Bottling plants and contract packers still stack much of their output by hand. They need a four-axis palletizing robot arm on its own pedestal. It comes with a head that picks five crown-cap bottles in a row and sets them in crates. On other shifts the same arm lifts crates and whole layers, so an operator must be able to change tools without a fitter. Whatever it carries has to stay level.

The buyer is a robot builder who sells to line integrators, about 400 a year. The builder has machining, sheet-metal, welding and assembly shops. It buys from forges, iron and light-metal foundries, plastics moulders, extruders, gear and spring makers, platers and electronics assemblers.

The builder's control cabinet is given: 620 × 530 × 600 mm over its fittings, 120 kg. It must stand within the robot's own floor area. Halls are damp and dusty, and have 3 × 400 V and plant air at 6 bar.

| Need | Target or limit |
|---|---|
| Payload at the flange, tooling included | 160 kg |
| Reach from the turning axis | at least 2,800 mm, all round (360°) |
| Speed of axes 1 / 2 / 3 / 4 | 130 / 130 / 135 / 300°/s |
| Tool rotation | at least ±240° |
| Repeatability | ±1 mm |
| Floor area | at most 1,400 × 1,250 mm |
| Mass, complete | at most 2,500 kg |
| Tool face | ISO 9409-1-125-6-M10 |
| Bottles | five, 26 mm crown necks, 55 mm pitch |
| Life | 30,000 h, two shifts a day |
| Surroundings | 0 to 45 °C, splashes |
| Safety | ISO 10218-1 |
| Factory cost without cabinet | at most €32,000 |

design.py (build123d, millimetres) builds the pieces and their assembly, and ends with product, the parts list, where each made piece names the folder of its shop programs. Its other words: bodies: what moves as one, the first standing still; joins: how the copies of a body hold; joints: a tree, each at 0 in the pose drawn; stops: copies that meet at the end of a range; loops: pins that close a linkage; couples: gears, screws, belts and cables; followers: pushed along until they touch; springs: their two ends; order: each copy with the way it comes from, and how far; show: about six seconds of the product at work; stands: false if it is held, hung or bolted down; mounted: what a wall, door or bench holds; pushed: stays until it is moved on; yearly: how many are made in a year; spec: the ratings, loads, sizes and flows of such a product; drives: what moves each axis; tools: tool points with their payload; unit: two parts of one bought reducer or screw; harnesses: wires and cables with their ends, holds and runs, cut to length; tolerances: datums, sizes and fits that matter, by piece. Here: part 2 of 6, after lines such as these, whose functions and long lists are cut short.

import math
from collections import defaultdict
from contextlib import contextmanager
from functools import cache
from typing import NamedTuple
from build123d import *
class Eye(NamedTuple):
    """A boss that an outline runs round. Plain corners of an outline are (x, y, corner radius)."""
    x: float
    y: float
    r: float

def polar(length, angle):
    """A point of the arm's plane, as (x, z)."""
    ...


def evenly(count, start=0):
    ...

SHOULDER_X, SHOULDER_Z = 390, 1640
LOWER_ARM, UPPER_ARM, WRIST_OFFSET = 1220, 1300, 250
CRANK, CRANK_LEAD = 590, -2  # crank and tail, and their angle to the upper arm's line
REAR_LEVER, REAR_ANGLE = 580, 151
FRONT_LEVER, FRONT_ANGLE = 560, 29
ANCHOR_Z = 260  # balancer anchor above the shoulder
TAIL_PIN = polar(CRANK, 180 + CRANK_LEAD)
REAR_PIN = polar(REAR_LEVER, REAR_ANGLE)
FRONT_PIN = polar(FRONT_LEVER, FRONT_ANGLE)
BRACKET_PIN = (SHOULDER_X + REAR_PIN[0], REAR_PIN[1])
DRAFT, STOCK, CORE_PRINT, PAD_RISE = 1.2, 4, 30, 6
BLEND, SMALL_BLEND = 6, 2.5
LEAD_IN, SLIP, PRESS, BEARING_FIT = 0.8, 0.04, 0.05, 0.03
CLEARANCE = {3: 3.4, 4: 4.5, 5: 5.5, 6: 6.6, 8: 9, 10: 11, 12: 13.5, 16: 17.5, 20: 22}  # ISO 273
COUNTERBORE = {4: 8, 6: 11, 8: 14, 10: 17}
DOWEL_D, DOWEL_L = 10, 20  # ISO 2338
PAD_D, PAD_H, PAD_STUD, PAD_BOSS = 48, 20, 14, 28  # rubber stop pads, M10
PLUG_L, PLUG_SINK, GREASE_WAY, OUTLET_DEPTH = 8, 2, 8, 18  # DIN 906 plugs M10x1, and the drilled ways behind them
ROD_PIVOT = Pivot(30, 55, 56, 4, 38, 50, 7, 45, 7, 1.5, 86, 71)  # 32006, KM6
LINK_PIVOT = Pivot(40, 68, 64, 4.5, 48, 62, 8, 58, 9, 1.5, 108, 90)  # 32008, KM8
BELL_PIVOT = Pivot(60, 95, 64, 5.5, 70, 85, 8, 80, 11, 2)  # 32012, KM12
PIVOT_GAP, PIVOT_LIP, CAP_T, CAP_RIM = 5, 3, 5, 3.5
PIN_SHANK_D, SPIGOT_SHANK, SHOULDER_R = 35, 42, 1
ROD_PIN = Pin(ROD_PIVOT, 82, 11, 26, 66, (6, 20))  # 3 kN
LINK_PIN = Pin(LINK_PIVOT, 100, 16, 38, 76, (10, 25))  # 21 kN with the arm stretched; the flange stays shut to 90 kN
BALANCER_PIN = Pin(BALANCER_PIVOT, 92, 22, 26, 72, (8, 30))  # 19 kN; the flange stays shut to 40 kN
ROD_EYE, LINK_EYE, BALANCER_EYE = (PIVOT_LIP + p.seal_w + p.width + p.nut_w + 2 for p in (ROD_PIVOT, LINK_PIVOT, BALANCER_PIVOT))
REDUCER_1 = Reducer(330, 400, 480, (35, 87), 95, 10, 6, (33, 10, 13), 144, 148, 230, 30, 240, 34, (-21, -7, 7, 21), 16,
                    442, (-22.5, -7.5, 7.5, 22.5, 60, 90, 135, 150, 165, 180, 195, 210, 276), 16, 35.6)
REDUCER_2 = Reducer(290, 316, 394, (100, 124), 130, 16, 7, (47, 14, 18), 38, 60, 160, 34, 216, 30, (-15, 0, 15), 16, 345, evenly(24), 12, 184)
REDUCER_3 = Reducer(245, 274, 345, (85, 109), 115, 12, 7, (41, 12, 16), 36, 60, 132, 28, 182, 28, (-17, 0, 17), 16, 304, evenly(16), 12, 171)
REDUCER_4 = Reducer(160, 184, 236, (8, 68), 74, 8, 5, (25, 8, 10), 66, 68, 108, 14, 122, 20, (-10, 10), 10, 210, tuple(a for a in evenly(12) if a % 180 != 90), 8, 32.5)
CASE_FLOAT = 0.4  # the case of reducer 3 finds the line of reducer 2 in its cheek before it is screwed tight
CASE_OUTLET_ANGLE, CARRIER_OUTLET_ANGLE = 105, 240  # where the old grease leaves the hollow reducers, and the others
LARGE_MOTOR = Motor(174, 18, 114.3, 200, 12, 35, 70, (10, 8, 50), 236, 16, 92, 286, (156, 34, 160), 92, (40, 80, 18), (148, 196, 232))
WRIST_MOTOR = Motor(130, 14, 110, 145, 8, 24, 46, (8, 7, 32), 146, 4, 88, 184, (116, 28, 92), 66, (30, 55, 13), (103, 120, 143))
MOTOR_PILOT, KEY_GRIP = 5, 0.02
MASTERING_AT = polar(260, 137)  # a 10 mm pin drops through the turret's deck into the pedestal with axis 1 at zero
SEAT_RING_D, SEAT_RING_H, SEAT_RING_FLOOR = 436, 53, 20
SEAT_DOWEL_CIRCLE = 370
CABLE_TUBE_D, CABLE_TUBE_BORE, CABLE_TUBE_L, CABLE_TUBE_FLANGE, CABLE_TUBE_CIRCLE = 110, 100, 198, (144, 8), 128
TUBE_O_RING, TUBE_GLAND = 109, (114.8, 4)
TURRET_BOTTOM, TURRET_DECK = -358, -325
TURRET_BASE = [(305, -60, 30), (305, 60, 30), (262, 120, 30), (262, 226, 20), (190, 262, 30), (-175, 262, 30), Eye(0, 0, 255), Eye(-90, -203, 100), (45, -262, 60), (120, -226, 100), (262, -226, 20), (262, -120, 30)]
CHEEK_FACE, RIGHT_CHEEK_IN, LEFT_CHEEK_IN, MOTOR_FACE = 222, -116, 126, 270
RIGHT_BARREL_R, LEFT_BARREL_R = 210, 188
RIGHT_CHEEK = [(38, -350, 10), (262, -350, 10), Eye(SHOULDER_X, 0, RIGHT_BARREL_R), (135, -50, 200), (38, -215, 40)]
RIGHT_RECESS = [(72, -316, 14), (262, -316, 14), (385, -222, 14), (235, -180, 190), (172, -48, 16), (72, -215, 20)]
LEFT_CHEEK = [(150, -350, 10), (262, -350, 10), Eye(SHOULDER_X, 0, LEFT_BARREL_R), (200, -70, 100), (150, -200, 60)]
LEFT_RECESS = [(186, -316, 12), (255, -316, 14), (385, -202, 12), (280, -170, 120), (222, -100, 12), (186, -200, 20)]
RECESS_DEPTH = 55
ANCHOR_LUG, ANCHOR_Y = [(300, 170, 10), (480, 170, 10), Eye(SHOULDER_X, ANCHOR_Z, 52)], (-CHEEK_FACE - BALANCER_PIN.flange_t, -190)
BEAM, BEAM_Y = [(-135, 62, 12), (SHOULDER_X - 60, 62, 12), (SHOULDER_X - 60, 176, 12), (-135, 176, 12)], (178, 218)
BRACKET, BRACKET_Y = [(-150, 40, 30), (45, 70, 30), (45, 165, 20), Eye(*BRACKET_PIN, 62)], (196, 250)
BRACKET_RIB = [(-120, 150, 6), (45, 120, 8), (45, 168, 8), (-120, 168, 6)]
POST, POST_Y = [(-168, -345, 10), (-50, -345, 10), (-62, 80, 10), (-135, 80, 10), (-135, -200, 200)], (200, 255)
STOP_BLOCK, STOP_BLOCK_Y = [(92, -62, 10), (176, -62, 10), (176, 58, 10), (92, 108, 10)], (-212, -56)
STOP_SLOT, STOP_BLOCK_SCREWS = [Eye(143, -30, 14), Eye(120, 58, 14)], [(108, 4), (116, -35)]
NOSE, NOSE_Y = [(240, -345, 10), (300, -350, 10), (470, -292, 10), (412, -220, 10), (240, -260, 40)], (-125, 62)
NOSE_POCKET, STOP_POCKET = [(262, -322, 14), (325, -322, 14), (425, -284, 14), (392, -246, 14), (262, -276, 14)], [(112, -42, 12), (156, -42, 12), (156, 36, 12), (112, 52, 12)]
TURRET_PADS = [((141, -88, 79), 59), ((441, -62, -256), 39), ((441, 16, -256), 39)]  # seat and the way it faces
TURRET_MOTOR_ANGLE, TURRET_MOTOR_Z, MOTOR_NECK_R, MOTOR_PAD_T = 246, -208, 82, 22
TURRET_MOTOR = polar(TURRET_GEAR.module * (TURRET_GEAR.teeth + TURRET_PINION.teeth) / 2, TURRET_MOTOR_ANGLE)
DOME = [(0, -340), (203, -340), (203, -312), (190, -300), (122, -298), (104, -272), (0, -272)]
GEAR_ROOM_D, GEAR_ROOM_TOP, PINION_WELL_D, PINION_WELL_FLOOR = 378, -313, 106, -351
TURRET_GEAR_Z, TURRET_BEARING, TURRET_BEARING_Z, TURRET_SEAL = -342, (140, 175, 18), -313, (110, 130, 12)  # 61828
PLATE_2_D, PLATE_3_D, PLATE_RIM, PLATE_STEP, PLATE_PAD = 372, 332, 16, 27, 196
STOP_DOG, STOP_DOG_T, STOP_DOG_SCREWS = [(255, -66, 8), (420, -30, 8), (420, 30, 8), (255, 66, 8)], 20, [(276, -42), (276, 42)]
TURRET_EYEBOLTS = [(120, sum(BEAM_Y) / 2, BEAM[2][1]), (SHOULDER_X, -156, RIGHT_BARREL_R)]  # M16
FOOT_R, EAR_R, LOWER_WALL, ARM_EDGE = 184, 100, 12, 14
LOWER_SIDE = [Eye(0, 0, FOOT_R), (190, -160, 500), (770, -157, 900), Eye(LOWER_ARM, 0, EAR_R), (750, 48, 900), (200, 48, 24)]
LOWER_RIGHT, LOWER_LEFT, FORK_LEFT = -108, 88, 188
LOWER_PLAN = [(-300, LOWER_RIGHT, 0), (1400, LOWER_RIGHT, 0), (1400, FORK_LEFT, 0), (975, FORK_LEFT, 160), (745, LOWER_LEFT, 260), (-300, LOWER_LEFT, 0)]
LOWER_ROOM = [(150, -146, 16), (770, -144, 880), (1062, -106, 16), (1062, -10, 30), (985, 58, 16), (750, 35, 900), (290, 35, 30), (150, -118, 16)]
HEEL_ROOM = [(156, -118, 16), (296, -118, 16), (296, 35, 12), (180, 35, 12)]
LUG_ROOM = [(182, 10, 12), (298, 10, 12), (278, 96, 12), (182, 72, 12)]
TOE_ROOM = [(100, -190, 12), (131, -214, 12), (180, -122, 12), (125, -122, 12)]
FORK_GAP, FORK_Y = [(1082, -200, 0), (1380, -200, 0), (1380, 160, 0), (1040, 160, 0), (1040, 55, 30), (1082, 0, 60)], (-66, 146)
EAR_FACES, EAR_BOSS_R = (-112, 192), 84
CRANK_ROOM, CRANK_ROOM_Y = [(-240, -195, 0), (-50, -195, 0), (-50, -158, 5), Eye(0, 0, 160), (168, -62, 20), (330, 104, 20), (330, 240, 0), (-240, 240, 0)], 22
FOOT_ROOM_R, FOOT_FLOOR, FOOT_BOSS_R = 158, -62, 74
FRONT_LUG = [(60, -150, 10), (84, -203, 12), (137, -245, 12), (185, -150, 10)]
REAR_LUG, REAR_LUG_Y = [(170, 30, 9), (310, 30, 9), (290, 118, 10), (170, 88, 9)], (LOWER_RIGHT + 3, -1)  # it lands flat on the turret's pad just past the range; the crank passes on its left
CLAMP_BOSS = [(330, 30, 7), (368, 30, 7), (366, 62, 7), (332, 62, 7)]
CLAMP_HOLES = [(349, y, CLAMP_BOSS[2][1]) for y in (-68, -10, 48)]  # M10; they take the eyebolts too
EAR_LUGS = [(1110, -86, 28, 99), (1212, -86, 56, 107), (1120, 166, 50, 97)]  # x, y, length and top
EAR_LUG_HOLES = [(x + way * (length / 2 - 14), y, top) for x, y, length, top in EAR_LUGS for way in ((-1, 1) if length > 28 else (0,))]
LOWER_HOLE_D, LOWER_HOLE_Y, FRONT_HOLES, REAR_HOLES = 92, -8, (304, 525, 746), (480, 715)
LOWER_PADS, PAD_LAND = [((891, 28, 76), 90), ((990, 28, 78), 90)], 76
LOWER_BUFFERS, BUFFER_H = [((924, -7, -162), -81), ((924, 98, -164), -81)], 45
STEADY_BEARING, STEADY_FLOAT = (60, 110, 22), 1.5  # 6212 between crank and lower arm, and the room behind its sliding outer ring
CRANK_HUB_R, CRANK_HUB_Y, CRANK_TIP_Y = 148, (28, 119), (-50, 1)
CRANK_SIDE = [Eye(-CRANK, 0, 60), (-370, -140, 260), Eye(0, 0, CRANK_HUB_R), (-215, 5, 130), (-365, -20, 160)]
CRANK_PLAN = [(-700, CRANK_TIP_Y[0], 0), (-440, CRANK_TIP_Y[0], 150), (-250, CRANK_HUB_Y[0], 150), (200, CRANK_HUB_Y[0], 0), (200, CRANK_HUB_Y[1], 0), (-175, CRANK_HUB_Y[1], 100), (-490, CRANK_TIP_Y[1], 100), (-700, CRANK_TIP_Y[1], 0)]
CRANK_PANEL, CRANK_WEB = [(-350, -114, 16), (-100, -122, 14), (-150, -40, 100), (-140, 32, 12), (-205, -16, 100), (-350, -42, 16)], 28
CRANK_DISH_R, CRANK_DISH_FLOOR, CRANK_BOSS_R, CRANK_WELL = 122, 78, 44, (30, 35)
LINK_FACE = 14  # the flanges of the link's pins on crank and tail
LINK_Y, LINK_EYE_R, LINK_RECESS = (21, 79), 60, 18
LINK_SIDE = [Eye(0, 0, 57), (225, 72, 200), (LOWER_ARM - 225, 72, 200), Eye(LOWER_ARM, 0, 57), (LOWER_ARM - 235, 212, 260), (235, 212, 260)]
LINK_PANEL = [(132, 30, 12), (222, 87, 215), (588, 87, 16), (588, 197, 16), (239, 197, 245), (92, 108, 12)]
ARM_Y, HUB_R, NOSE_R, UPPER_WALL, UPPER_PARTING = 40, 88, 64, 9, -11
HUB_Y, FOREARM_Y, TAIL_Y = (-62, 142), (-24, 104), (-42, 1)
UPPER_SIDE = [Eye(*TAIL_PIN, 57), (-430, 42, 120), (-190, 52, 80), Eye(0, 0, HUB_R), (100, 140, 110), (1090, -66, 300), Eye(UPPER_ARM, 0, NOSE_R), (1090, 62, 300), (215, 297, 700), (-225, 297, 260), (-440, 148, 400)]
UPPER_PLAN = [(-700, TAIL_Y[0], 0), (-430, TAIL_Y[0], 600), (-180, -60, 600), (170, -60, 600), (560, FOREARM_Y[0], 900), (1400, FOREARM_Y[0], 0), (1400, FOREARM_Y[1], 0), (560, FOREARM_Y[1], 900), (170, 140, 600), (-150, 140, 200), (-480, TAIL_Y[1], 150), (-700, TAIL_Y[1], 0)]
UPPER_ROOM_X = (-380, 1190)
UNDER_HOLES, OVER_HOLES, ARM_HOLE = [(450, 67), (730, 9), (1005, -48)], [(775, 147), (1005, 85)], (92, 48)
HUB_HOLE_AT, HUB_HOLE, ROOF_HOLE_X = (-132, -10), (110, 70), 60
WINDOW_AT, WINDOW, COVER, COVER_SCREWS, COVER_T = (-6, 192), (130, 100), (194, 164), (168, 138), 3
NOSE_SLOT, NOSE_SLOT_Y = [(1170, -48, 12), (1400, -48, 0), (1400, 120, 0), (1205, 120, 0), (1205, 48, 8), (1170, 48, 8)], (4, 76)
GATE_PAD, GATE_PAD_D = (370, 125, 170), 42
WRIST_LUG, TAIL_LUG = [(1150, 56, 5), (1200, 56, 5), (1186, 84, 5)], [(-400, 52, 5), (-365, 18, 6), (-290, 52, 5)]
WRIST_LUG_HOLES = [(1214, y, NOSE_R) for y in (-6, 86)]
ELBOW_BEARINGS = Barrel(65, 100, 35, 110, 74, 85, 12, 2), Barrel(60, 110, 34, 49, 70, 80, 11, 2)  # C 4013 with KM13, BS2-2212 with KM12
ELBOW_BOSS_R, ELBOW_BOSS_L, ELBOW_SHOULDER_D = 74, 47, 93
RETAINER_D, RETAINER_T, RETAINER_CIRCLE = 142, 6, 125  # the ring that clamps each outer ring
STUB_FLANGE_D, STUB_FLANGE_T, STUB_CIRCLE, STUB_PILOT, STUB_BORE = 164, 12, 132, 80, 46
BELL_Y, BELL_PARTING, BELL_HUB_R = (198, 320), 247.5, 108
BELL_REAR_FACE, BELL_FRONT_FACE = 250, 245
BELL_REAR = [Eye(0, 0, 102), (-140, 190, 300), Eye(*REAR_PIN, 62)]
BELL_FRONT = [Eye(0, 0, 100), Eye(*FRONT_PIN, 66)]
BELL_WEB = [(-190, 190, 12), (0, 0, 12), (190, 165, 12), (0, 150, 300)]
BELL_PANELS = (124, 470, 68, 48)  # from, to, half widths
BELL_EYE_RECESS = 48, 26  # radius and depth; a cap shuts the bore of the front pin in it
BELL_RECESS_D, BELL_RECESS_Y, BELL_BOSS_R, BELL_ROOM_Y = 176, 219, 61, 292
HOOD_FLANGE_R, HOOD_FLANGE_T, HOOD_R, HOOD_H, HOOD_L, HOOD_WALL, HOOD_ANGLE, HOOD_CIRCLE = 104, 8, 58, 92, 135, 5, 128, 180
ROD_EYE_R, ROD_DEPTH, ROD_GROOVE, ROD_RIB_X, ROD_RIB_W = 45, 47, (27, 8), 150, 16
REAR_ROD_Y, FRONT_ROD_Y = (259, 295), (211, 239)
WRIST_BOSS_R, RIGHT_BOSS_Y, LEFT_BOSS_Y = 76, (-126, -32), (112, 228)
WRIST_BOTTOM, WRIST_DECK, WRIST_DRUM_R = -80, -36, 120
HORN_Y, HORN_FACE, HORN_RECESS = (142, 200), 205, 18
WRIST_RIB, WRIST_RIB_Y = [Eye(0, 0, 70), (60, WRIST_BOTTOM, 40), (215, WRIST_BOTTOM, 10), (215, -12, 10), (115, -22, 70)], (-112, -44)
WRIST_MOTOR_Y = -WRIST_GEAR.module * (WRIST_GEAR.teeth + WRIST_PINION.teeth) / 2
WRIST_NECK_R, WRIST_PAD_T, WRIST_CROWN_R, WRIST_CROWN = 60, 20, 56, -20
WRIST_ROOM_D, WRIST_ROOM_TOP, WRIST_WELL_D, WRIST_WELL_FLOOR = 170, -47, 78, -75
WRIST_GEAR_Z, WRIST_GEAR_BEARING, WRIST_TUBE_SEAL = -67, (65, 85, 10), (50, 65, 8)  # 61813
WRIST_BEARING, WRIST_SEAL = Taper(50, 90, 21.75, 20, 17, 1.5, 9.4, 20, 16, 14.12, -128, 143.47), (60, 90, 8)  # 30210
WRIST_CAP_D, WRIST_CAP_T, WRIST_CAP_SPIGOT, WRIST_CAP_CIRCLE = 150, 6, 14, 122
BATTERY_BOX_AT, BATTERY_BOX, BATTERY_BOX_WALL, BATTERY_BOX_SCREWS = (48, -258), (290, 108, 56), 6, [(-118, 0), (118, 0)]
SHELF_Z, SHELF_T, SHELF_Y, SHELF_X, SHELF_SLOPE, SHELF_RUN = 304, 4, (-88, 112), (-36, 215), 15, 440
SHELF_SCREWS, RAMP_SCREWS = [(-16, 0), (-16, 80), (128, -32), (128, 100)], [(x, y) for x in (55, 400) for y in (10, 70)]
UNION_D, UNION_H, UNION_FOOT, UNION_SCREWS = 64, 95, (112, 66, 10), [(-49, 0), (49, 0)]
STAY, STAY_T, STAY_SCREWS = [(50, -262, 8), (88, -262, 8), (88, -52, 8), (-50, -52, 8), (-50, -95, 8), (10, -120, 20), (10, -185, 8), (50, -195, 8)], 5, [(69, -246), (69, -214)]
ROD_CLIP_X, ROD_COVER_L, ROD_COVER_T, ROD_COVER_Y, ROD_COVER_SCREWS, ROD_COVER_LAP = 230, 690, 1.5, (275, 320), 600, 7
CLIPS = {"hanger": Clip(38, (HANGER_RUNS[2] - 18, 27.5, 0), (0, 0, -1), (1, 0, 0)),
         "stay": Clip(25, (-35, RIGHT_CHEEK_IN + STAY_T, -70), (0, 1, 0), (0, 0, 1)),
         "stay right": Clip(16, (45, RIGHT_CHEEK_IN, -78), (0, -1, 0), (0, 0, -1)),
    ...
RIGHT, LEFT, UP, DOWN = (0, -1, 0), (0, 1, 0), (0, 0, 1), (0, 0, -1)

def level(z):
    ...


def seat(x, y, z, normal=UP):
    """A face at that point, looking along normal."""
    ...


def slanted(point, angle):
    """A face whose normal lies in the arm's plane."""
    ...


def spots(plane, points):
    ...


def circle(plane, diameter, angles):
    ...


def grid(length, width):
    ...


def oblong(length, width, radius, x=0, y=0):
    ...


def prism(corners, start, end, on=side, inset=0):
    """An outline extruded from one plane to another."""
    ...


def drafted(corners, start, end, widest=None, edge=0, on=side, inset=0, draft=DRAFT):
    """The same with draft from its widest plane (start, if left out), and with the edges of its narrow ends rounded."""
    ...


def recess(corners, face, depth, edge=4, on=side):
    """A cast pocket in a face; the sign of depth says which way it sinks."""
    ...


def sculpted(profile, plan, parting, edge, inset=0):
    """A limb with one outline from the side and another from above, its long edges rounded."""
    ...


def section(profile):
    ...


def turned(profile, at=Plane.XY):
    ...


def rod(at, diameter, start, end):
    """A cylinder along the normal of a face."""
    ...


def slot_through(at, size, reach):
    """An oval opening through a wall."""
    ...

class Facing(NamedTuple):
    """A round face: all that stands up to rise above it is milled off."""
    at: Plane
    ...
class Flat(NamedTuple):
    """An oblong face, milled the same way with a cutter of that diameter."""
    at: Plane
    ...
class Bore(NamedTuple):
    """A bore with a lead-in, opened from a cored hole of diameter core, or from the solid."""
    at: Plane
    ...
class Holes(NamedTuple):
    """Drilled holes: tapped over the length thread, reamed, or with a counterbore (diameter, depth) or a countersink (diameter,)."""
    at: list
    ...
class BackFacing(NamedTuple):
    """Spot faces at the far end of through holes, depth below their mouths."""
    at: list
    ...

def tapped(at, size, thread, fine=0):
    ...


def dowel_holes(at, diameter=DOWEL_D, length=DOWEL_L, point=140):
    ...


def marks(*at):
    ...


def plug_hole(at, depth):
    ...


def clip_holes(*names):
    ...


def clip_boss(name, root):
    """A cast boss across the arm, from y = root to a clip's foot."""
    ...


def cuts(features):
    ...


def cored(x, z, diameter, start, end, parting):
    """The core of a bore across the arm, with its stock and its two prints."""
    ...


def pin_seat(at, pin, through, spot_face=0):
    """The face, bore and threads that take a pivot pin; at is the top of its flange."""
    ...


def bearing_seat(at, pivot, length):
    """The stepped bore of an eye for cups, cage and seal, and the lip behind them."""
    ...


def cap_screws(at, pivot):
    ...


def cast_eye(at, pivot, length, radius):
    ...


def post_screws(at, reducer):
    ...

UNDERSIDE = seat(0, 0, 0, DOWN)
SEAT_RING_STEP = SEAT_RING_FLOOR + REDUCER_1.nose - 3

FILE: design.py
SEAT_RING_CUTS = [Flat(UNDERSIDE, SEAT_RING_D + 170, SEAT_RING_D + 10, 80), dowel_holes(circle(UNDERSIDE, SEAT_DOWEL_CIRCLE, (0, 180))),
                  tapped(circle(UNDERSIDE, CABLE_TUBE_CIRCLE, evenly(4)), 6, 12),
                  Facing(level(SEAT_RING_H), SEAT_RING_D, REDUCER_1.body_d - 10), Facing(level(SEAT_RING_STEP), REDUCER_1.body_d + 4, REDUCER_1.carrier_d - 20),
                  Bore(level(SEAT_RING_STEP), REDUCER_1.carrier_d, SEAT_RING_STEP - SEAT_RING_FLOOR, CABLE_TUBE_D - 14),
                  Bore(UNDERSIDE, *TUBE_GLAND, CABLE_TUBE_D - 14), Bore(UNDERSIDE, CABLE_TUBE_D + 0.2, SEAT_RING_FLOOR + STOCK + 0.5, CABLE_TUBE_D - 14, 0),
                  Holes(post_screws(UNDERSIDE, REDUCER_1), CLEARANCE[16], SEAT_RING_FLOOR + STOCK + 1)]


@cache
def seat_ring_body():
    top, step, rim, ledge = SEAT_RING_H + STOCK, SEAT_RING_STEP + STOCK, REDUCER_1.body_d / 2 + 3, SEAT_RING_D / 2 - 8
    with BuildPart() as ring:
        revolve(section([(CABLE_TUBE_D / 2 - 5, PAD_RISE), (CABLE_TUBE_D / 2 - 4, -STOCK), (ledge - 2, -STOCK), (ledge - 1.5, PAD_RISE), (SEAT_RING_D / 2, PAD_RISE),
                         (SEAT_RING_D / 2 - 1, SEAT_RING_H - PAD_RISE), (ledge, SEAT_RING_H - PAD_RISE), (ledge - 0.5, top), (rim + 1, top), (rim, step),
                         (REDUCER_1.carrier_d / 2 - 4, step), (REDUCER_1.carrier_d / 2 - 5, SEAT_RING_FLOOR + STOCK), (CABLE_TUBE_D / 2 - 4, SEAT_RING_FLOOR + STOCK)]), Axis.Z)
    return ring.part


def make_seat_ring():
    with BuildPart() as ring:
        add(seat_ring_body())
        add(cuts(SEAT_RING_CUTS), mode=Mode.SUBTRACT)
    return ring.part


# ================================================================ turret
def case_screws(at, reducer):
    return circle(at, reducer.case_circle, reducer.case_angles)


def motor_screws(at, motor):
    return circle(at, motor.circle, evenly(4, 45))


def reducer_seat(at, reducer, barrel, play=0):
    """The counterbore, pilot and screws of a shoulder reducer in its cheek."""
    floor = at.offset(reducer.flange[0] - reducer.flange[1])
    core = reducer.body_d - 2 * STOCK - 4
    return [Facing(at, 2 * barrel + 6, core), Bore(at, reducer.flange_d + 2, reducer.flange[1] - reducer.flange[0], core),
            Bore(floor, reducer.body_d + play, 28, core), tapped(case_screws(floor, reducer), reducer.case_screw, 24)]


RIGHT_CHEEK_SEAT, LEFT_CHEEK_SEAT = seat(SHOULDER_X, -CHEEK_FACE, 0, RIGHT), seat(SHOULDER_X, CHEEK_FACE, 0, LEFT)
TURRET_SOLE, TURRET_MOTOR_SEAT = seat(0, 0, TURRET_BOTTOM, DOWN), seat(*TURRET_MOTOR, TURRET_MOTOR_Z)
TURRET_SCREW_SEAT = TURRET_DECK - 3
ANCHOR_SEAT, BRACKET_SEAT = seat(SHOULDER_X, ANCHOR_Y[0], ANCHOR_Z, RIGHT), seat(BRACKET_PIN[0], BRACKET_Y[1], BRACKET_PIN[1], LEFT)
BOX_SEAT = seat(BATTERY_BOX_AT[0], POST_Y[1], BATTERY_BOX_AT[1], LEFT)
TURRET_CUTS = [Flat(seat(25, -20, TURRET_BOTTOM, DOWN), 670, 600, 40), Bore(TURRET_SOLE, REDUCER_1.body_d, 9, GEAR_ROOM_D - 4),
               Bore(seat(0, 0, TURRET_BEARING_Z, DOWN), TURRET_BEARING[1], TURRET_BEARING[2], CABLE_TUBE_D),
               Bore(seat(0, 0, TURRET_BEARING_Z + TURRET_BEARING[2], DOWN), TURRET_BEARING[1] - 12, 2, CABLE_TUBE_D, 0),
               Bore(seat(0, 0, TURRET_BEARING_Z + TURRET_BEARING[2] + 2, DOWN), TURRET_SEAL[1], TURRET_SEAL[2], CABLE_TUBE_D),
               Holes(spots(TURRET_SOLE, STOP_DOG_SCREWS), 16, 28, 23),
               *reducer_seat(RIGHT_CHEEK_SEAT, REDUCER_2, RIGHT_BARREL_R), *pin_seat(ANCHOR_SEAT, BALANCER_PIN, 35, 100),
               *reducer_seat(LEFT_CHEEK_SEAT, REDUCER_3, LEFT_BARREL_R, CASE_FLOAT), *pin_seat(BRACKET_SEAT, ROD_PIN, 45),
               Flat(BOX_SEAT, BATTERY_BOX[0] + 30, BATTERY_BOX[1] + 4), tapped(spots(BOX_SEAT, BATTERY_BOX_SCREWS), 6, 14),
               Flat(TURRET_MOTOR_SEAT, LARGE_MOTOR.square + 26, LARGE_MOTOR.square + 26), Bore(TURRET_MOTOR_SEAT, LARGE_MOTOR.pilot, MOTOR_PILOT + 3, PINION_WELL_D - 4),
               Holes(motor_screws(TURRET_MOTOR_SEAT, LARGE_MOTOR), 12, MOTOR_PAD_T + 8, MOTOR_PAD_T + 4)]
TURRET_PAD_SEATS = [slanted(*pad) for pad in TURRET_PADS]
STOP_BLOCK_SEATS = [seat(x, STOP_BLOCK_Y[0], z, RIGHT) for x, z in STOP_BLOCK_SCREWS]
TURRET_NIPPLE = seat(TURRET_MOTOR[0], TURRET_MOTOR[1] - MOTOR_NECK_R - 4, -264, RIGHT)
DECK_SEATS = BackFacing(circle(TURRET_SOLE, REDUCER_1.case_circle, [-angle for angle in REDUCER_1.case_angles]), CLEARANCE[16], 26, TURRET_SCREW_SEAT - TURRET_BOTTOM)
DECK_HOLES = Holes(DECK_SEATS.at, CLEARANCE[16], TURRET_DECK - TURRET_BOTTOM + 1)
TURRET_JIG = [tapped(TURRET_PAD_SEATS, 10, PAD_STUD + 3), Holes([TURRET_NIPPLE], 10, 36, 10, fine=1),
              tapped([seat(x, RIGHT_CHEEK_IN, z, LEFT) for x, z in STAY_SCREWS], 8, 18), clip_holes("cheek", "post"),
              Holes([seat(*MASTERING_AT, TURRET_BOTTOM, DOWN)], DOWEL_D, TURRET_DECK - TURRET_BOTTOM + 2, reamed=True), tapped(STOP_BLOCK_SEATS, 8, 14),
              tapped([seat(*at) for at in TURRET_EYEBOLTS], 16, 28), marks(slanted((SHOULDER_X + RIGHT_BARREL_R, RIGHT_CHEEK_IN - 12, 0), 0), slanted((SHOULDER_X + LEFT_BARREL_R, LEFT_CHEEK_IN + 12, 0), 0))]


@cache
def turret_body():
    mx, my = TURRET_MOTOR
    with BuildPart() as turret:
        add(prism(TURRET_BASE, TURRET_BOTTOM - STOCK, TURRET_DECK, level))
        fillet(turret.edges().group_by(Axis.Z)[-1], 6)
        add(turned(DOME))
        fillet(turret.edges(Select.NEW), BLEND)
        add(turned([(0, TURRET_DECK - 5), (MOTOR_NECK_R + 14, TURRET_DECK - 5), (MOTOR_NECK_R, TURRET_DECK + 14), (MOTOR_NECK_R, TURRET_MOTOR_Z - 5), (0, TURRET_MOTOR_Z - 5)], seat(mx, my, 0)))
        add(prism(oblong(LARGE_MOTOR.square + 10, LARGE_MOTOR.square + 10, 16, mx, my), TURRET_MOTOR_Z - MOTOR_PAD_T, TURRET_MOTOR_Z + STOCK, level))
        fillet(turret.edges(Select.NEW), BLEND)
        add([rod(at, 26, -16, 0) for at in (TURRET_NIPPLE, CLIPS["cheek"].seat)])
        fillet(turret.edges(Select.NEW), SMALL_BLEND)
        add(drafted(RIGHT_CHEEK, -CHEEK_FACE + 2, RIGHT_CHEEK_IN, RIGHT_CHEEK_IN - 40, 7))
        add(drafted(LEFT_CHEEK, LEFT_CHEEK_IN, CHEEK_FACE - 2, BEAM_Y[1] - 10, 7))
        add([recess(RIGHT_RECESS, -CHEEK_FACE, RECESS_DEPTH, 8), recess(LEFT_RECESS, CHEEK_FACE, -RECESS_DEPTH, 8)], mode=Mode.SUBTRACT)
        add(drafted(Eye(SHOULDER_X, 0, RIGHT_BARREL_R - 3), 10 - CHEEK_FACE, -CHEEK_FACE - STOCK))
        add(drafted(Eye(SHOULDER_X, 0, LEFT_BARREL_R - 3), CHEEK_FACE - 10, CHEEK_FACE + STOCK))
        add(drafted(ANCHOR_LUG, -CHEEK_FACE + 4, ANCHOR_Y[1], ANCHOR_Y[1] - 8, 6))
        fillet(turret.edges(Select.NEW), BLEND)
        add(drafted(Eye(SHOULDER_X, ANCHOR_Z, BALANCER_PIN.flange_d / 2 + 1), -CHEEK_FACE + 10, -CHEEK_FACE - STOCK))
        add(drafted(STOP_BLOCK, *STOP_BLOCK_Y, -88, 6))
        fillet(turret.edges(Select.NEW), BLEND)
        add(recess(STOP_SLOT, STOP_BLOCK_Y[0], 28), mode=Mode.SUBTRACT)
        add(drafted(NOSE, *NOSE_Y, sum(NOSE_Y) / 2, 6))
        add([recess(NOSE_POCKET, NOSE_Y[1], NOSE_Y[0] - NOSE_Y[1] + 16, 6), recess(STOP_POCKET, STOP_BLOCK_Y[1], -105, 6)], mode=Mode.SUBTRACT)
        add([rod(at, 2 * PAD_BOSS - 4, -14, 0) for at in TURRET_PAD_SEATS])
        add(drafted(BEAM, *BEAM_Y, BEAM_Y[1] - 10, 6))
        fillet(turret.edges(Select.NEW), BLEND)
        add(drafted(BRACKET, BRACKET_Y[0], BRACKET_Y[1] - 3, BEAM_Y[1] - 10, 7))
        fillet(turret.edges(Select.NEW), BLEND)
        add(drafted(BRACKET_RIB, BEAM_Y[0] + 10, BEAM_Y[0] - 22, edge=4))
        fillet(turret.edges(Select.NEW), BLEND)
        add(drafted(POST, POST_Y[0], POST_Y[1] - 3, BEAM_Y[1] - 10, 7))
        add([drafted(oblong(30, 60, 10, at.origin.X, at.origin.Z), BEAM_Y[1] - 10, POST_Y[1] + STOCK) for at in spots(BOX_SEAT, BATTERY_BOX_SCREWS)])
    return turret.part


@cache
def turret_room():
    """Gear case and pinion well, and the bores of the cheeks."""
    with BuildPart() as room:
        add(rod(level(0), GEAR_ROOM_D, TURRET_BOTTOM - CORE_PRINT, GEAR_ROOM_TOP))
        add(rod(level(0), CABLE_TUBE_D + 6, TURRET_BOTTOM, DOME[-1][1] + CORE_PRINT))
        add(rod(seat(*TURRET_MOTOR, 0), PINION_WELL_D, PINION_WELL_FLOOR, TURRET_MOTOR_Z + CORE_PRINT))
        for at, reducer, inside in ((RIGHT_CHEEK_SEAT, REDUCER_2, RIGHT_CHEEK_IN), (LEFT_CHEEK_SEAT, REDUCER_3, LEFT_CHEEK_IN)):
            r, mouth, end = reducer.body_d / 2, reducer.flange_d / 2 - STOCK, abs(inside) - CHEEK_FACE - 1
            add(turned([(0, end), (r + 4, end), (r + 3, -50), (r - STOCK, -46), (r - STOCK, -20), (mouth, -20), (mouth - 2, CORE_PRINT), (0, CORE_PRINT)], at))
    return room.part


def make_turret():
    with BuildPart() as turret:
        add(turret_body())
        add(turret_room(), mode=Mode.SUBTRACT)
        add(cuts([*TURRET_CUTS, *TURRET_JIG, DECK_HOLES, DECK_SEATS]), mode=Mode.SUBTRACT)
    return turret.part


def motor_plate_cuts(reducer, diameter):
    top, rim = level(MOTOR_FACE - CHEEK_FACE), level(PLATE_RIM)
    return [Facing(UNDERSIDE, diameter + 10, reducer.body_d - 20), Bore(UNDERSIDE, reducer.body_d, 7, reducer.body_d - 44),
            Flat(top, PLATE_PAD + 170, PLATE_PAD + 20, 80), Bore(top, LARGE_MOTOR.pilot, MOTOR_PILOT + 3, 92), tapped(motor_screws(top, LARGE_MOTOR), 12, 20),
            *(Facing(at, 22) for at in case_screws(rim, reducer)), Holes(case_screws(UNDERSIDE, reducer), CLEARANCE[12], PLATE_RIM + STOCK + 1),
            Holes([plate_nipple(reducer)], 10, PLATE_STEP - 7, 10, fine=1)]


def plate_nipple(reducer):
    return seat((reducer.body_d + PLATE_PAD) / 4 - 6, 0, PLATE_STEP)


@cache
def motor_plate_body(reducer, diameter):
    r, step, rim = diameter / 2, reducer.case_circle / 2 - 14, PLATE_RIM + STOCK
    with BuildPart() as plate:
        revolve(section([(0, -STOCK), (r, -STOCK), (r - 0.5, rim), (step, rim), (step - 8, PLATE_STEP), (0, PLATE_STEP)]), Axis.Z)
        add(drafted(oblong(PLATE_PAD, PLATE_PAD, 36), PLATE_STEP - 2, MOTOR_FACE - CHEEK_FACE + STOCK, on=level, draft=8))
        fillet(plate.edges(Select.NEW), BLEND)
    return plate.part


def motor_plate_room(reducer):
    r, top = reducer.body_d / 2 - STOCK, MOTOR_FACE - CHEEK_FACE + CORE_PRINT
    return turned([(0, -CORE_PRINT), (r - 2, -CORE_PRINT), (r, -STOCK), (r - 1, 3), (r - 16, 3), (r - 18, 9), (50, 9), (48, top), (0, top)])


def motor_plate(reducer, diameter):
    with BuildPart() as plate:
        add(motor_plate_body(reducer, diameter))
        add(motor_plate_room(reducer), mode=Mode.SUBTRACT)
        add(cuts(motor_plate_cuts(reducer, diameter)), mode=Mode.SUBTRACT)
    return plate.part


def make_right_motor_plate():
    return motor_plate(REDUCER_2, PLATE_2_D)


def make_left_motor_plate():
    return motor_plate(REDUCER_3, PLATE_3_D)


# ================================================================ lower arm, crank and link
def carrier_outlet(at, reducer):
    return circle(at, reducer.post_circle, (CARRIER_OUTLET_ANGLE,))


def rim_outlet(floor, radius):
    """Where the grease way from a reducer's output face comes out of its link's hub."""
    way = floor.from_local_coords(polar(1, CARRIER_OUTLET_ANGLE)) - floor.origin
    return seat(*(floor.offset(-OUTLET_DEPTH).origin + way * radius), tuple(way))


def output_seat(at, reducer, depth, outlet):
    """The pilot recess, tapped holes and grease way that take a reducer's output."""
    floor = at.offset(-depth)
    port = carrier_outlet(floor, reducer)
    return [Bore(at, reducer.carrier_d, depth), tapped(post_screws(floor, reducer), reducer.post_screw, 42), dowel_holes(circle(floor, reducer.post_circle, (0,))),
            Holes(port, GREASE_WAY, OUTLET_DEPTH), plug_hole(outlet, round(GREASE_WAY - outlet.to_local_coords(port[0].origin).Z))]


ARM_SEAT_Y, CRANK_SEAT_Y = REDUCER_2.flange[1] - CHEEK_FACE, CHEEK_FACE - REDUCER_3.flange[1]
ARM_OUTLET, CRANK_OUTLET = rim_outlet(seat(0, ARM_SEAT_Y, 0, RIGHT), FOOT_R - 1), rim_outlet(seat(0, CRANK_SEAT_Y, 0, LEFT), CRANK_HUB_R - 2)
EAR_SEATS = [seat(LOWER_ARM, EAR_FACES[0], 0, RIGHT), seat(LOWER_ARM, EAR_FACES[1], 0, LEFT)]
LOWER_PAD_SEATS, BUFFER_SEATS = ([slanted(*pad) for pad in pads] for pads in (LOWER_PADS, LOWER_BUFFERS))
STEADY_SEAT = seat(0, CRANK_ROOM_Y - STOCK, 0, LEFT)
LOWER_ARM_CUTS = [*output_seat(seat(0, LOWER_RIGHT, 0, RIGHT), REDUCER_2, ARM_SEAT_Y - LOWER_RIGHT, ARM_OUTLET),
                  *(cut for at in EAR_SEATS for cut in (Facing(at, 2 * EAR_BOSS_R + 6, 60), Bore(at, STUB_PILOT, 47, 66), tapped(circle(at, STUB_CIRCLE, evenly(8)), 10, 22))),
                  Facing(STEADY_SEAT, 2 * FOOT_BOSS_R + 6, 80), Bore(STEADY_SEAT, STEADY_BEARING[1], STEADY_BEARING[2] + STEADY_FLOAT, 90),
                  tapped(LOWER_PAD_SEATS + BUFFER_SEATS, 10, PAD_STUD + 3), tapped([seat(*at) for at in CLAMP_HOLES + EAR_LUG_HOLES], 10, 17),
                  marks(seat(0, LOWER_RIGHT + 20, 1 - FOOT_R, DOWN))]

@cache
def lower_arm_body():
    with BuildPart() as arm:
        add(sculpted(LOWER_SIDE, LOWER_PLAN, LOWER_HOLE_Y, ARM_EDGE))
        add(drafted(FRONT_LUG, LOWER_RIGHT + 8, 56, LOWER_HOLE_Y, 7))
        fillet(arm.edges(Select.NEW), BLEND)
        add(drafted(REAR_LUG, *REAR_LUG_Y, LOWER_HOLE_Y, 6))
        fillet(arm.edges(Select.NEW), BLEND)
        add(drafted(CLAMP_BOSS, LOWER_RIGHT + 18, LOWER_LEFT - 18, LOWER_HOLE_Y, 4))
        fillet(arm.edges(Select.NEW), BLEND)
        add([drafted(Eye(LOWER_ARM, 0, EAR_BOSS_R), y - math.copysign(8, y), y + math.copysign(STOCK, y)) for y in EAR_FACES])
        add([rod(at, 2 * PAD_BOSS, -36, 0) for at in (LOWER_PAD_SEATS[0], *BUFFER_SEATS)])
        fillet(arm.edges(Select.NEW), BLEND)
        add(drafted(oblong(PAD_LAND, PAD_LAND, 14), -16, 0, on=LOWER_PAD_SEATS[1].offset, draft=20))
        add([drafted(oblong(length, 36, 7, x, top - 18), LOWER_HOLE_Y, y + math.copysign(15, y), edge=3, inset=-abs(y - LOWER_HOLE_Y) * math.tan(math.radians(DRAFT))) for x, y, length, top in EAR_LUGS])
    return arm.part


@cache
def lower_arm_room():
    """The hollow of the beam, the fork, the room for the crank and the dish of the foot."""
    with BuildPart() as room:
        add(sculpted(LOWER_ROOM, [(x, y - math.copysign(LOWER_WALL, y), r) for x, y, r in LOWER_PLAN], LOWER_HOLE_Y, 8))
        add(drafted(HEEL_ROOM, LOWER_RIGHT + LOWER_WALL + 3, CRANK_ROOM_Y - LOWER_WALL - 2, LOWER_HOLE_Y, 8))
        add(drafted(LUG_ROOM, REAR_LUG_Y[0] + LOWER_WALL + 1, REAR_LUG_Y[1] - LOWER_WALL, sum(REAR_LUG_Y) / 2, 8))
        add(drafted(TOE_ROOM, LOWER_RIGHT + 2 * LOWER_WALL, 40, LOWER_HOLE_Y, 8))
        add([rod(at, 2 * PAD_BOSS - 16, -28, 0) for at in LOWER_PAD_SEATS], mode=Mode.SUBTRACT)
        add([rod(seat(x, LOWER_HOLE_Y, 0), LOWER_HOLE_D, -175, -120) for x in FRONT_HOLES])
        add([rod(seat(x, LOWER_HOLE_Y, 0), LOWER_HOLE_D, 10, 75) for x in REAR_HOLES])
        add(drafted(FORK_GAP, *FORK_Y, LOWER_HOLE_Y))
        add(cored(LOWER_ARM, 0, STUB_PILOT, *EAR_FACES, LOWER_HOLE_Y))
        add(drafted(CRANK_ROOM, CRANK_ROOM_Y, LOWER_LEFT + CORE_PRINT))
        add(turned([(FOOT_BOSS_R + 4, FOOT_FLOOR, 6), (FOOT_ROOM_R - 4, FOOT_FLOOR, 8), (FOOT_ROOM_R, CRANK_ROOM_Y + 1), (FOOT_BOSS_R, CRANK_ROOM_Y + 1)], seat(0, 0, 0, LEFT)))
        add(recess(Eye(0, 0, 49), CRANK_ROOM_Y, FOOT_FLOOR - CRANK_ROOM_Y, 8))
    return room.part


def make_lower_arm():
    with BuildPart() as arm:
        add(lower_arm_body())
        add(lower_arm_room(), mode=Mode.SUBTRACT)
        add(cuts(LOWER_ARM_CUTS), mode=Mode.SUBTRACT)
    return arm.part


SPIGOT_SEAT, CRANK_PIN_SEAT = seat(0, CRANK_HUB_Y[0] + STOCK, 0, RIGHT), seat(-CRANK, LINK_FACE, 0, LEFT)
CRANK_CUTS = [*output_seat(seat(0, CRANK_HUB_Y[1], 0, LEFT), REDUCER_3, CRANK_HUB_Y[1] - CRANK_SEAT_Y, CRANK_OUTLET), *pin_seat(CRANK_PIN_SEAT, LINK_PIN, 46, 2 * LINK_EYE_R + 6),
              Facing(SPIGOT_SEAT, 2 * CRANK_BOSS_R + 6), Bore(SPIGOT_SEAT, PIN_SHANK_D, SPIGOT_SHANK + 2), marks(slanted((0, CRANK_HUB_Y[1] - 15, 0), -CRANK_LEAD).offset(CRANK_HUB_R - 2))]


@cache
def crank_body():
    with BuildPart() as crank:
        add(sculpted(CRANK_SIDE, CRANK_PLAN, CRANK_TIP_Y[0] - 1, 10))
        add(recess(CRANK_PANEL, CRANK_TIP_Y[0], 150, 0) - prism([(x, y - CRANK_WEB, r) for x, y, r in CRANK_PLAN[:3:-1]] + [(200, 200, 0), (-700, 200, 0)], -200, 200, level), mode=Mode.SUBTRACT)
        add(turned([(CRANK_BOSS_R, CRANK_HUB_Y[0] - 1), (CRANK_DISH_R, CRANK_HUB_Y[0] - 1), (CRANK_DISH_R - 3, CRANK_DISH_FLOOR, 8), (CRANK_BOSS_R + 3, CRANK_DISH_FLOOR, 8)], seat(0, 0, 0, LEFT)), mode=Mode.SUBTRACT)
        add([recess(Eye(0, 0, CRANK_WELL[0]), CRANK_HUB_Y[1], -CRANK_WELL[1], 8), recess(Eye(-CRANK, 0, PIN_SHANK_D / 2 + 5), CRANK_TIP_Y[0], 3, 2)], mode=Mode.SUBTRACT)
    return crank.part


def make_crank():
    with BuildPart() as crank:
        add(crank_body())
        add(cuts(CRANK_CUTS), mode=Mode.SUBTRACT)
    return crank.part


LINK_EYE_Y, LINK_PARTING = (LINK_FACE + PIVOT_GAP, LINK_FACE + PIVOT_GAP + LINK_EYE), sum(LINK_Y) / 2
LINK_CUTS = [cut for x in (0, LOWER_ARM) for cut in cast_eye(seat(x, LINK_EYE_Y[1], 0, LEFT), LINK_PIVOT, LINK_EYE, LINK_EYE_R)]


@cache
def curved_link_body():
    with BuildPart() as link:
        add(drafted(LINK_SIDE, *LINK_Y, LINK_PARTING, 6))
        panels = [recess(LINK_PANEL, LINK_Y[0], LINK_RECESS, 6), recess(LINK_PANEL, LINK_Y[1], -LINK_RECESS, 6)]
        add(panels + [panel.mirror(Plane.YZ.offset(LOWER_ARM / 2)) for panel in panels], mode=Mode.SUBTRACT)
        add([drafted(Eye(x, 0, LINK_EYE_R), LINK_EYE_Y[0], LINK_EYE_Y[1] + STOCK, LINK_PARTING, 3) for x in (0, LOWER_ARM)])
        fillet(link.edges(Select.NEW), BLEND)
    return link.part


def curved_link_room():
    return Compound([cored(x, 0, LINK_PIVOT.seal_d, *LINK_EYE_Y, LINK_PARTING) for x in (0, LOWER_ARM)])


def make_curved_link():
    with BuildPart() as link:
        add(curved_link_body())
        add(curved_link_room(), mode=Mode.SUBTRACT)
        add(cuts(LINK_CUTS), mode=Mode.SUBTRACT)
    return link.part


# ================================================================ upper arm
def retainer_screws(at):
    return circle(at, RETAINER_CIRCLE, evenly(6))


def elbow_seat(at, size):
    """The stepped bore for a retainer and its bearing, and the shoulder behind them."""
    floor, depth, core = at.offset(-RETAINER_T), RETAINER_T + size.width, ELBOW_SHOULDER_D - 18
    return [Facing(at, 2 * ELBOW_BOSS_R + 4, core - 4), Bore(at, RETAINER_D + 0.4, RETAINER_T, core, 0), Bore(floor, size.outer - BEARING_FIT, size.width, core),
            Bore(at.offset(-depth), ELBOW_SHOULDER_D, ELBOW_BOSS_L - depth + 1, core, 0), tapped(retainer_screws(floor), 6, 16)]


HUB_SEATS = [seat(0, HUB_Y[0], 0, RIGHT), seat(0, HUB_Y[1], 0, LEFT)]
COVER_SEAT = seat(WINDOW_AT[0], HUB_Y[0], WINDOW_AT[1], RIGHT)
NOSE_SEATS = [seat(UPPER_ARM, FOREARM_Y[0], 0, RIGHT), seat(UPPER_ARM, FOREARM_Y[1], 0, LEFT)]
SHELF_SEATS = [seat(x, y, SHELF_Z) for x, y in SHELF_SCREWS]
SHELF_RAMP = Pos(SHELF_X[1], 0, -SHELF_T) * Rot(0, SHELF_SLOPE, 0) * Pos(0, 0, SHELF_T)
RAMP_SEATS = spots(Plane(Pos(0, 0, SHELF_Z) * SHELF_RAMP), RAMP_SCREWS)  # these and the shelf's threads take the eyebolts too
TAIL_SEAT = seat(TAIL_PIN[0], LINK_FACE, TAIL_PIN[1], LEFT)
SHAFT_SCREW_SEATS = [seat(UPPER_ARM, y, -NOSE_R - 1, DOWN) for y in (NOSE_SLOT_Y[0] - 11, NOSE_SLOT_Y[1] + 11)]
UPPER_ARM_CUTS = [*(cut for at, size in zip(HUB_SEATS, ELBOW_BEARINGS) for cut in elbow_seat(at, size)),
                  *(Bore(at, WRIST_SEAL[0], 31, 46) for at in NOSE_SEATS), *pin_seat(TAIL_SEAT, LINK_PIN, 41, 2 * LINK_EYE_R + 6),
                  Facing(seat(*GATE_PAD, LEFT), GATE_PAD_D + 2, rise=HUB_Y[1] + STOCK - GATE_PAD[1]), Flat(COVER_SEAT, COVER[0] + 12, COVER[1] + 12), tapped(spots(COVER_SEAT, grid(*COVER_SCREWS)), 6, 13),
                  *(Facing(at, 36) for at in SHELF_SEATS), tapped(SHELF_SEATS, 8, 24), Holes(SHAFT_SCREW_SEATS, CLEARANCE[8], 38, sink=(15, 13))]
LOOP_CLIPS = ("loop start", "loop end", "shelf end")
KEY_HOLE = CLIPS["arm wall"].seat.offset(FOREARM_Y[1] - CLIPS["arm wall"].foot[1])
UPPER_ARM_JIG = [clip_holes("elbow", "arm floor", "arm wall"), Holes([CLIPS[name].seat for name in LOOP_CLIPS], 6, 16, 9), Holes([KEY_HOLE], 16, UPPER_WALL + 1),
                 Holes(RAMP_SEATS, 8, 28, 24), tapped([seat(*at) for at in WRIST_LUG_HOLES], 8, 10)]


def along_wall(point, start, end):
    """A face on the arm's centre line, in the wall that runs from start to end."""
    run = Vector(end[0] - start[0], 0, end[1] - start[1])
    return Plane((point[0], ARM_Y, point[1]), x_dir=run, z_dir=run.cross(Vector(LEFT)))


@cache
def upper_arm_body():
    with BuildPart() as arm:
        add(sculpted(UPPER_SIDE, UPPER_PLAN, UPPER_PARTING, 11))
        add([drafted(Eye(0, 0, ELBOW_BOSS_R), y - math.copysign(6, y), y + math.copysign(STOCK, y)) for y in HUB_Y])
        add(drafted(oblong(*COVER, 10, *WINDOW_AT), HUB_Y[0] + 6, HUB_Y[0] - STOCK))
        fillet(arm.edges(Select.NEW), BLEND)
        add(rod(seat(*GATE_PAD, LEFT), GATE_PAD_D, -8, 1))
        add(drafted(WRIST_LUG, UPPER_PARTING, FOREARM_Y[1] - 14, edge=2))
        add(drafted(TAIL_LUG, TAIL_Y[0] + 12, 14, UPPER_PARTING, 3))
        fillet(arm.edges(Select.NEW), BLEND)
        add([rod(at, 30, -12, STOCK) for at in SHELF_SEATS] + [rod(at, 30, -12, 0) for at in RAMP_SEATS])
        fillet(arm.edges(Select.NEW), SMALL_BLEND)
        add([clip_boss(name, CLIPS[name].foot[1] + 8) for name in LOOP_CLIPS])
    return arm.part


@cache
def upper_arm_room():
    with BuildPart() as room:
        add(sculpted(UPPER_SIDE, UPPER_PLAN, UPPER_PARTING, 3, UPPER_WALL))
        add(prism(oblong(UPPER_ROOM_X[1] - UPPER_ROOM_X[0], 900, 0, sum(UPPER_ROOM_X) / 2), -200, 200), mode=Mode.INTERSECT)
        add([rod(at, 2 * ELBOW_BOSS_R + 14, -ELBOW_BOSS_L, 0) for at in HUB_SEATS], mode=Mode.SUBTRACT)
        add([clip_boss("elbow", HUB_Y[1]), clip_boss("arm wall", FOREARM_Y[0]), rod(CLIPS["arm floor"].seat, 24, -22, 0)], mode=Mode.SUBTRACT)
        add(cored(0, 0, ELBOW_SHOULDER_D, *HUB_Y, UPPER_PARTING))
        add(drafted(oblong(*WINDOW, 20, *WINDOW_AT), UPPER_PARTING, HUB_Y[0] - CORE_PRINT))
        add([slot_through(along_wall(hole, *UPPER_SIDE[4:6]), ARM_HOLE, 24) for hole in UNDER_HOLES])
        add([slot_through(along_wall(hole, *UPPER_SIDE[7:9]), ARM_HOLE, 24) for hole in OVER_HOLES])
        add(slot_through(along_wall(HUB_HOLE_AT, UPPER_SIDE[2], HUB_HOLE_AT), HUB_HOLE, 24))
        add(slot_through(seat(ROOF_HOLE_X, ARM_Y, UPPER_SIDE[8][1]), ARM_HOLE, 24))
        add(prism(NOSE_SLOT, *NOSE_SLOT_Y))
        add(cored(UPPER_ARM, 0, WRIST_SEAL[0], *FOREARM_Y, UPPER_PARTING))
    return room.part


def make_upper_arm():
    with BuildPart() as arm:
        add(upper_arm_body())
        add(upper_arm_room(), mode=Mode.SUBTRACT)
        add(cuts(UPPER_ARM_CUTS + UPPER_ARM_JIG), mode=Mode.SUBTRACT)
    return arm.part


# ================================================================ levelling linkage
HOOD_SEAT = seat(0, BELL_Y[1], 0, LEFT)
HOOD_SCREW_ANGLES = (70, 150, 210, 290)
BELL_FRONT_SEAT, BELL_REAR_SEAT = seat(FRONT_PIN[0], BELL_FRONT_FACE, FRONT_PIN[1], RIGHT), seat(REAR_PIN[0], BELL_REAR_FACE, REAR_PIN[1], LEFT)
BELL_CAP_SEAT = seat(FRONT_PIN[0], BELL_Y[1] - 3 - BELL_EYE_RECESS[1], FRONT_PIN[1], LEFT)
BELL_CRANK_CUTS = [Facing(HOOD_SEAT, 2 * BELL_HUB_R + 6, 56), *bearing_seat(HOOD_SEAT, BELL_PIVOT, BELL_Y[1] - BELL_RECESS_Y),
                   tapped(circle(HOOD_SEAT, HOOD_CIRCLE, [a - HOOD_ANGLE for a in HOOD_SCREW_ANGLES]), 10, 20),
                   *pin_seat(BELL_REAR_SEAT, ROD_PIN, 39.4), *pin_seat(BELL_FRONT_SEAT, ROD_PIN, 39), clip_holes("bell crank"),
                   Facing(BELL_CAP_SEAT, ROD_PIVOT.cap_d + 1, rise=2), tapped(cap_screws(BELL_CAP_SEAT, ROD_PIVOT), 4, 9)]


def bell_panel(angle):
    start, end, root, tip = BELL_PANELS
    return [(*tuple(Vector(point).rotate(Axis.Z, angle))[:2], 20) for point in ((start, -root), (end, -tip), (end, tip), (start, root))]


@cache
def bell_crank_body():
    with BuildPart() as bell:
        add(drafted(BELL_REAR, BELL_PARTING + 1, BELL_Y[0] + 2, edge=8))
        add(drafted(BELL_FRONT, BELL_PARTING - 1, BELL_Y[1] - 2, edge=8))
        add(drafted(BELL_WEB, BELL_PARTING + 1, BELL_PARTING - 20, edge=6))
        fillet(bell.edges(Select.NEW), BLEND)
        add([recess(bell_panel(REAR_ANGLE), BELL_Y[0] + 2, 28, 8), recess(bell_panel(FRONT_ANGLE), BELL_Y[1] - 2, -50, 8), recess(Eye(*FRONT_PIN, BELL_EYE_RECESS[0]), BELL_Y[1] - 2, -BELL_EYE_RECESS[1])], mode=Mode.SUBTRACT)
        add(drafted(Eye(0, 0, BELL_HUB_R), BELL_Y[0], BELL_Y[1] + STOCK, BELL_PARTING, 4))
        fillet(bell.edges(Select.NEW), SMALL_BLEND)
        add(clip_boss("bell crank", BELL_PARTING))
        fillet(bell.edges(Select.NEW), BLEND)
    return bell.part


def bell_crank_room():
    bore, rim, (start, end) = BELL_PIVOT.seal_d / 2 - STOCK, BELL_RECESS_D / 2, (BELL_Y[0] - CORE_PRINT, BELL_Y[1] + CORE_PRINT)
    return turned([(0, start), (rim - 1, start), (rim, BELL_Y[0]), (rim - 2, BELL_ROOM_Y, 5), (BELL_BOSS_R + 2, BELL_ROOM_Y, 5), (BELL_BOSS_R, BELL_RECESS_Y),
                   (bore, BELL_RECESS_Y), (bore - 3, end), (0, end)], seat(0, 0, 0, LEFT))


def make_bell_crank():
    with BuildPart() as bell:
        add(bell_crank_body())
        add(bell_crank_room(), mode=Mode.SUBTRACT)
        add(cuts(BELL_CRANK_CUTS), mode=Mode.SUBTRACT)
    return bell.part


# each rod: its shank's two faces, and for each eye (x, the face that its pin stands on, the way the pin points)
REAR_ROD = (REAR_ROD_Y, ((0, BRACKET_Y[1], 1), (LOWER_ARM, BELL_REAR_FACE, 1)))
FRONT_ROD = (FRONT_ROD_Y, ((0, BELL_FRONT_FACE, -1), (UPPER_ARM, HORN_FACE, 1)))


def rod_cuts(shank, eyes):
    return [cut for x, y, way in eyes for cut in cast_eye(seat(x, y + way * (PIVOT_GAP + ROD_EYE), 0, (0, way, 0)), ROD_PIVOT, ROD_EYE, ROD_EYE_R)]


@cache
def rod_body(shank, eyes):
    length, parting, (groove, depth) = eyes[1][0], sum(shank) / 2, ROD_GROOVE
    flute = oblong(length - 4 * ROD_EYE_R, groove, 10, length / 2)
    with BuildPart() as bar:
        add(drafted(oblong(length, ROD_DEPTH, 8, length / 2), *shank, parting, 4))
        add([recess(flute, shank[0], depth), recess(flute, shank[1], -depth)], mode=Mode.SUBTRACT)
        add([drafted(Eye(x, 0, ROD_EYE_R), y + way * PIVOT_GAP, y + way * (PIVOT_GAP + ROD_EYE + STOCK), parting, 3) for x, y, way in eyes])
        fillet(bar.edges(Select.NEW), BLEND)
    return bar.part


def rod_room(shank, eyes):
    return Compound([cored(x, 0, ROD_PIVOT.seal_d, *sorted((y, y + way * (PIVOT_GAP + ROD_EYE))), sum(shank) / 2) for x, y, way in eyes])


ROD_CLIPS = ("rod foot", "rod head")
ROD_COVER_SEATS = [[seat((LOWER_ARM + end * ROD_COVER_SCREWS) / 2, ROD_COVER_Y[0] + ROD_COVER_LAP, way[2] * ROD_DEPTH / 2, way) for end in (-1, 1)] for way in (UP, DOWN)]
REAR_ROD_JIG = [clip_holes(*ROD_CLIPS), *(tapped(seats, 5, 11) for seats in ROD_COVER_SEATS)]


@cache
def rear_rod_body():
    with BuildPart() as bar:
        add(rod_body(*REAR_ROD))
        add([drafted(oblong(36, ROD_DEPTH - 12, 3, CLIPS[name].foot[0]), sum(REAR_ROD_Y) / 2, REAR_ROD_Y[1]) for name in ROD_CLIPS])
    return bar.part


def make_rear_rod():
    with BuildPart() as bar:
        add(rear_rod_body())
        add(rod_room(*REAR_ROD), mode=Mode.SUBTRACT)
        add(cuts(rod_cuts(*REAR_ROD) + REAR_ROD_JIG), mode=Mode.SUBTRACT)
    return bar.part


@cache
def front_rod_body():
    with BuildPart() as bar:
        add(rod_body(*FRONT_ROD))
        add([drafted(oblong(ROD_RIB_W, ROD_DEPTH - 10, 4, x), FRONT_ROD_Y[0] + 0.5, FRONT_ROD_Y[1] - 0.5, sum(FRONT_ROD_Y) / 2, SMALL_BLEND) for x in (ROD_RIB_X, UPPER_ARM - ROD_RIB_X)])
    return bar.part


def make_front_rod():
    with BuildPart() as bar:
        add(front_rod_body())
        add(rod_room(*FRONT_ROD), mode=Mode.SUBTRACT)
        add(cuts(rod_cuts(*FRONT_ROD)), mode=Mode.SUBTRACT)
    return bar.part


HOOD_HOLES = circle(UNDERSIDE, HOOD_CIRCLE, HOOD_SCREW_ANGLES)
HOOD_CUTS = [Flat(seat(15, 0, 0, DOWN), 420, 230, 80), Holes(HOOD_HOLES, CLEARANCE[10], HOOD_FLANGE_T + 3), BackFacing(HOOD_HOLES, CLEARANCE[10], COUNTERBORE[10], HOOD_FLANGE_T, 3)]


@cache
def cable_hood_body():
    with BuildPart() as hood:
        add(drafted(Eye(0, 0, HOOD_FLANGE_R), -STOCK, HOOD_FLANGE_T + 2, edge=3, on=level))
        add(drafted([Eye(0, 0, HOOD_R), (HOOD_L, -HOOD_R, 20), (HOOD_L, HOOD_R, 20)], -STOCK, HOOD_H, edge=16, on=level))
        fillet(hood.edges(Select.NEW), BLEND)
    return hood.part


def cable_hood_room():
    r = HOOD_R - HOOD_WALL
    with BuildPart() as room:
        add(drafted([Eye(0, 0, r), (HOOD_L - HOOD_WALL, -r, 15), (HOOD_L - HOOD_WALL, r, 15)], HOOD_WALL, HOOD_H - HOOD_WALL, edge=11, on=level))
        add(drafted(oblong(90, 60, 12, HOOD_L + 10), -STOCK, HOOD_H - 12, edge=8, on=level))
        add(drafted(Eye(0, 0, BELL_PIVOT.nut_d / 2 - 2), -STOCK - CORE_PRINT, HOOD_WALL + 1, -STOCK, on=level))
    return room.part


def make_cable_hood():
    with BuildPart() as hood:
        add(cable_hood_body())
        add(cable_hood_room(), mode=Mode.SUBTRACT)
        add(cuts(HOOD_CUTS), mode=Mode.SUBTRACT)
    return hood.part


# ================================================================ wrist housing
WRIST_CAP_SEATS = [seat(0, RIGHT_BOSS_Y[0], 0, RIGHT), seat(0, LEFT_BOSS_Y[1], 0, LEFT)]
WRIST_SOLE, WRIST_MOTOR_SEAT = seat(WRIST_OFFSET, 0, WRIST_BOTTOM, DOWN), seat(WRIST_OFFSET, WRIST_MOTOR_Y, 0)
WRIST_SEAT_DEPTH = WRIST_CAP_SPIGOT + WRIST_BEARING.width + 2.25 + WRIST_SEAL[2]
WRIST_GEAR_SEAT = seat(WRIST_OFFSET, 0, WRIST_ROOM_TOP, DOWN)
UNION_SEAT, WRIST_BOSS_SCREW = seat(WRIST_OFFSET, 0, WRIST_CROWN), seat(0, sum(WRIST_RIB_Y) / 2, WRIST_BOSS_R)
WRIST_NIPPLE = seat(WRIST_OFFSET + 8, WRIST_MOTOR_Y - WRIST_NECK_R - 10, -42, RIGHT)
HORN_SEAT = seat(FRONT_PIN[0], HORN_FACE, FRONT_PIN[1], LEFT)
*HORN_PIN_CUTS, HORN_THREADS = pin_seat(HORN_SEAT, ROD_PIN, 40)
WRIST_HOUSING_CUTS = [Flat(seat(WRIST_OFFSET, -25, WRIST_BOTTOM, DOWN), 340, 320, 40), Bore(WRIST_SOLE, REDUCER_4.body_d, 7, WRIST_ROOM_D - 4), tapped(case_screws(WRIST_SOLE, REDUCER_4), 8, 22),
                      Bore(WRIST_GEAR_SEAT, WRIST_GEAR_BEARING[1], WRIST_GEAR_BEARING[2], 50), Bore(WRIST_GEAR_SEAT.offset(-WRIST_GEAR_BEARING[2]), WRIST_GEAR_BEARING[1] - 7, 2, 50, 0),
                      Bore(WRIST_GEAR_SEAT.offset(-WRIST_GEAR_BEARING[2] - 2), *WRIST_TUBE_SEAL[1:], 50),
                      *(cut for at in WRIST_CAP_SEATS for cut in (Facing(at, 2 * WRIST_BOSS_R + 6, 58), Bore(at, WRIST_BEARING.outer, WRIST_SEAT_DEPTH, 62), tapped(circle(at, WRIST_CAP_CIRCLE, evenly(6)), 6, 16))),
                      *HORN_PIN_CUTS, HORN_THREADS._replace(depth=38), Holes([WRIST_NIPPLE], 10, 36, 8, fine=1),
                      Flat(WRIST_MOTOR_SEAT, WRIST_MOTOR.square + 20, WRIST_MOTOR.square + 20), Bore(WRIST_MOTOR_SEAT, WRIST_MOTOR.pilot, MOTOR_PILOT + 1, WRIST_WELL_D - 4),
                      Holes(motor_screws(WRIST_MOTOR_SEAT, WRIST_MOTOR), 8, WRIST_PAD_T + 6, WRIST_PAD_T + 3), Flat(UNION_SEAT, UNION_FOOT[0] + 24, UNION_FOOT[1] + 2)]
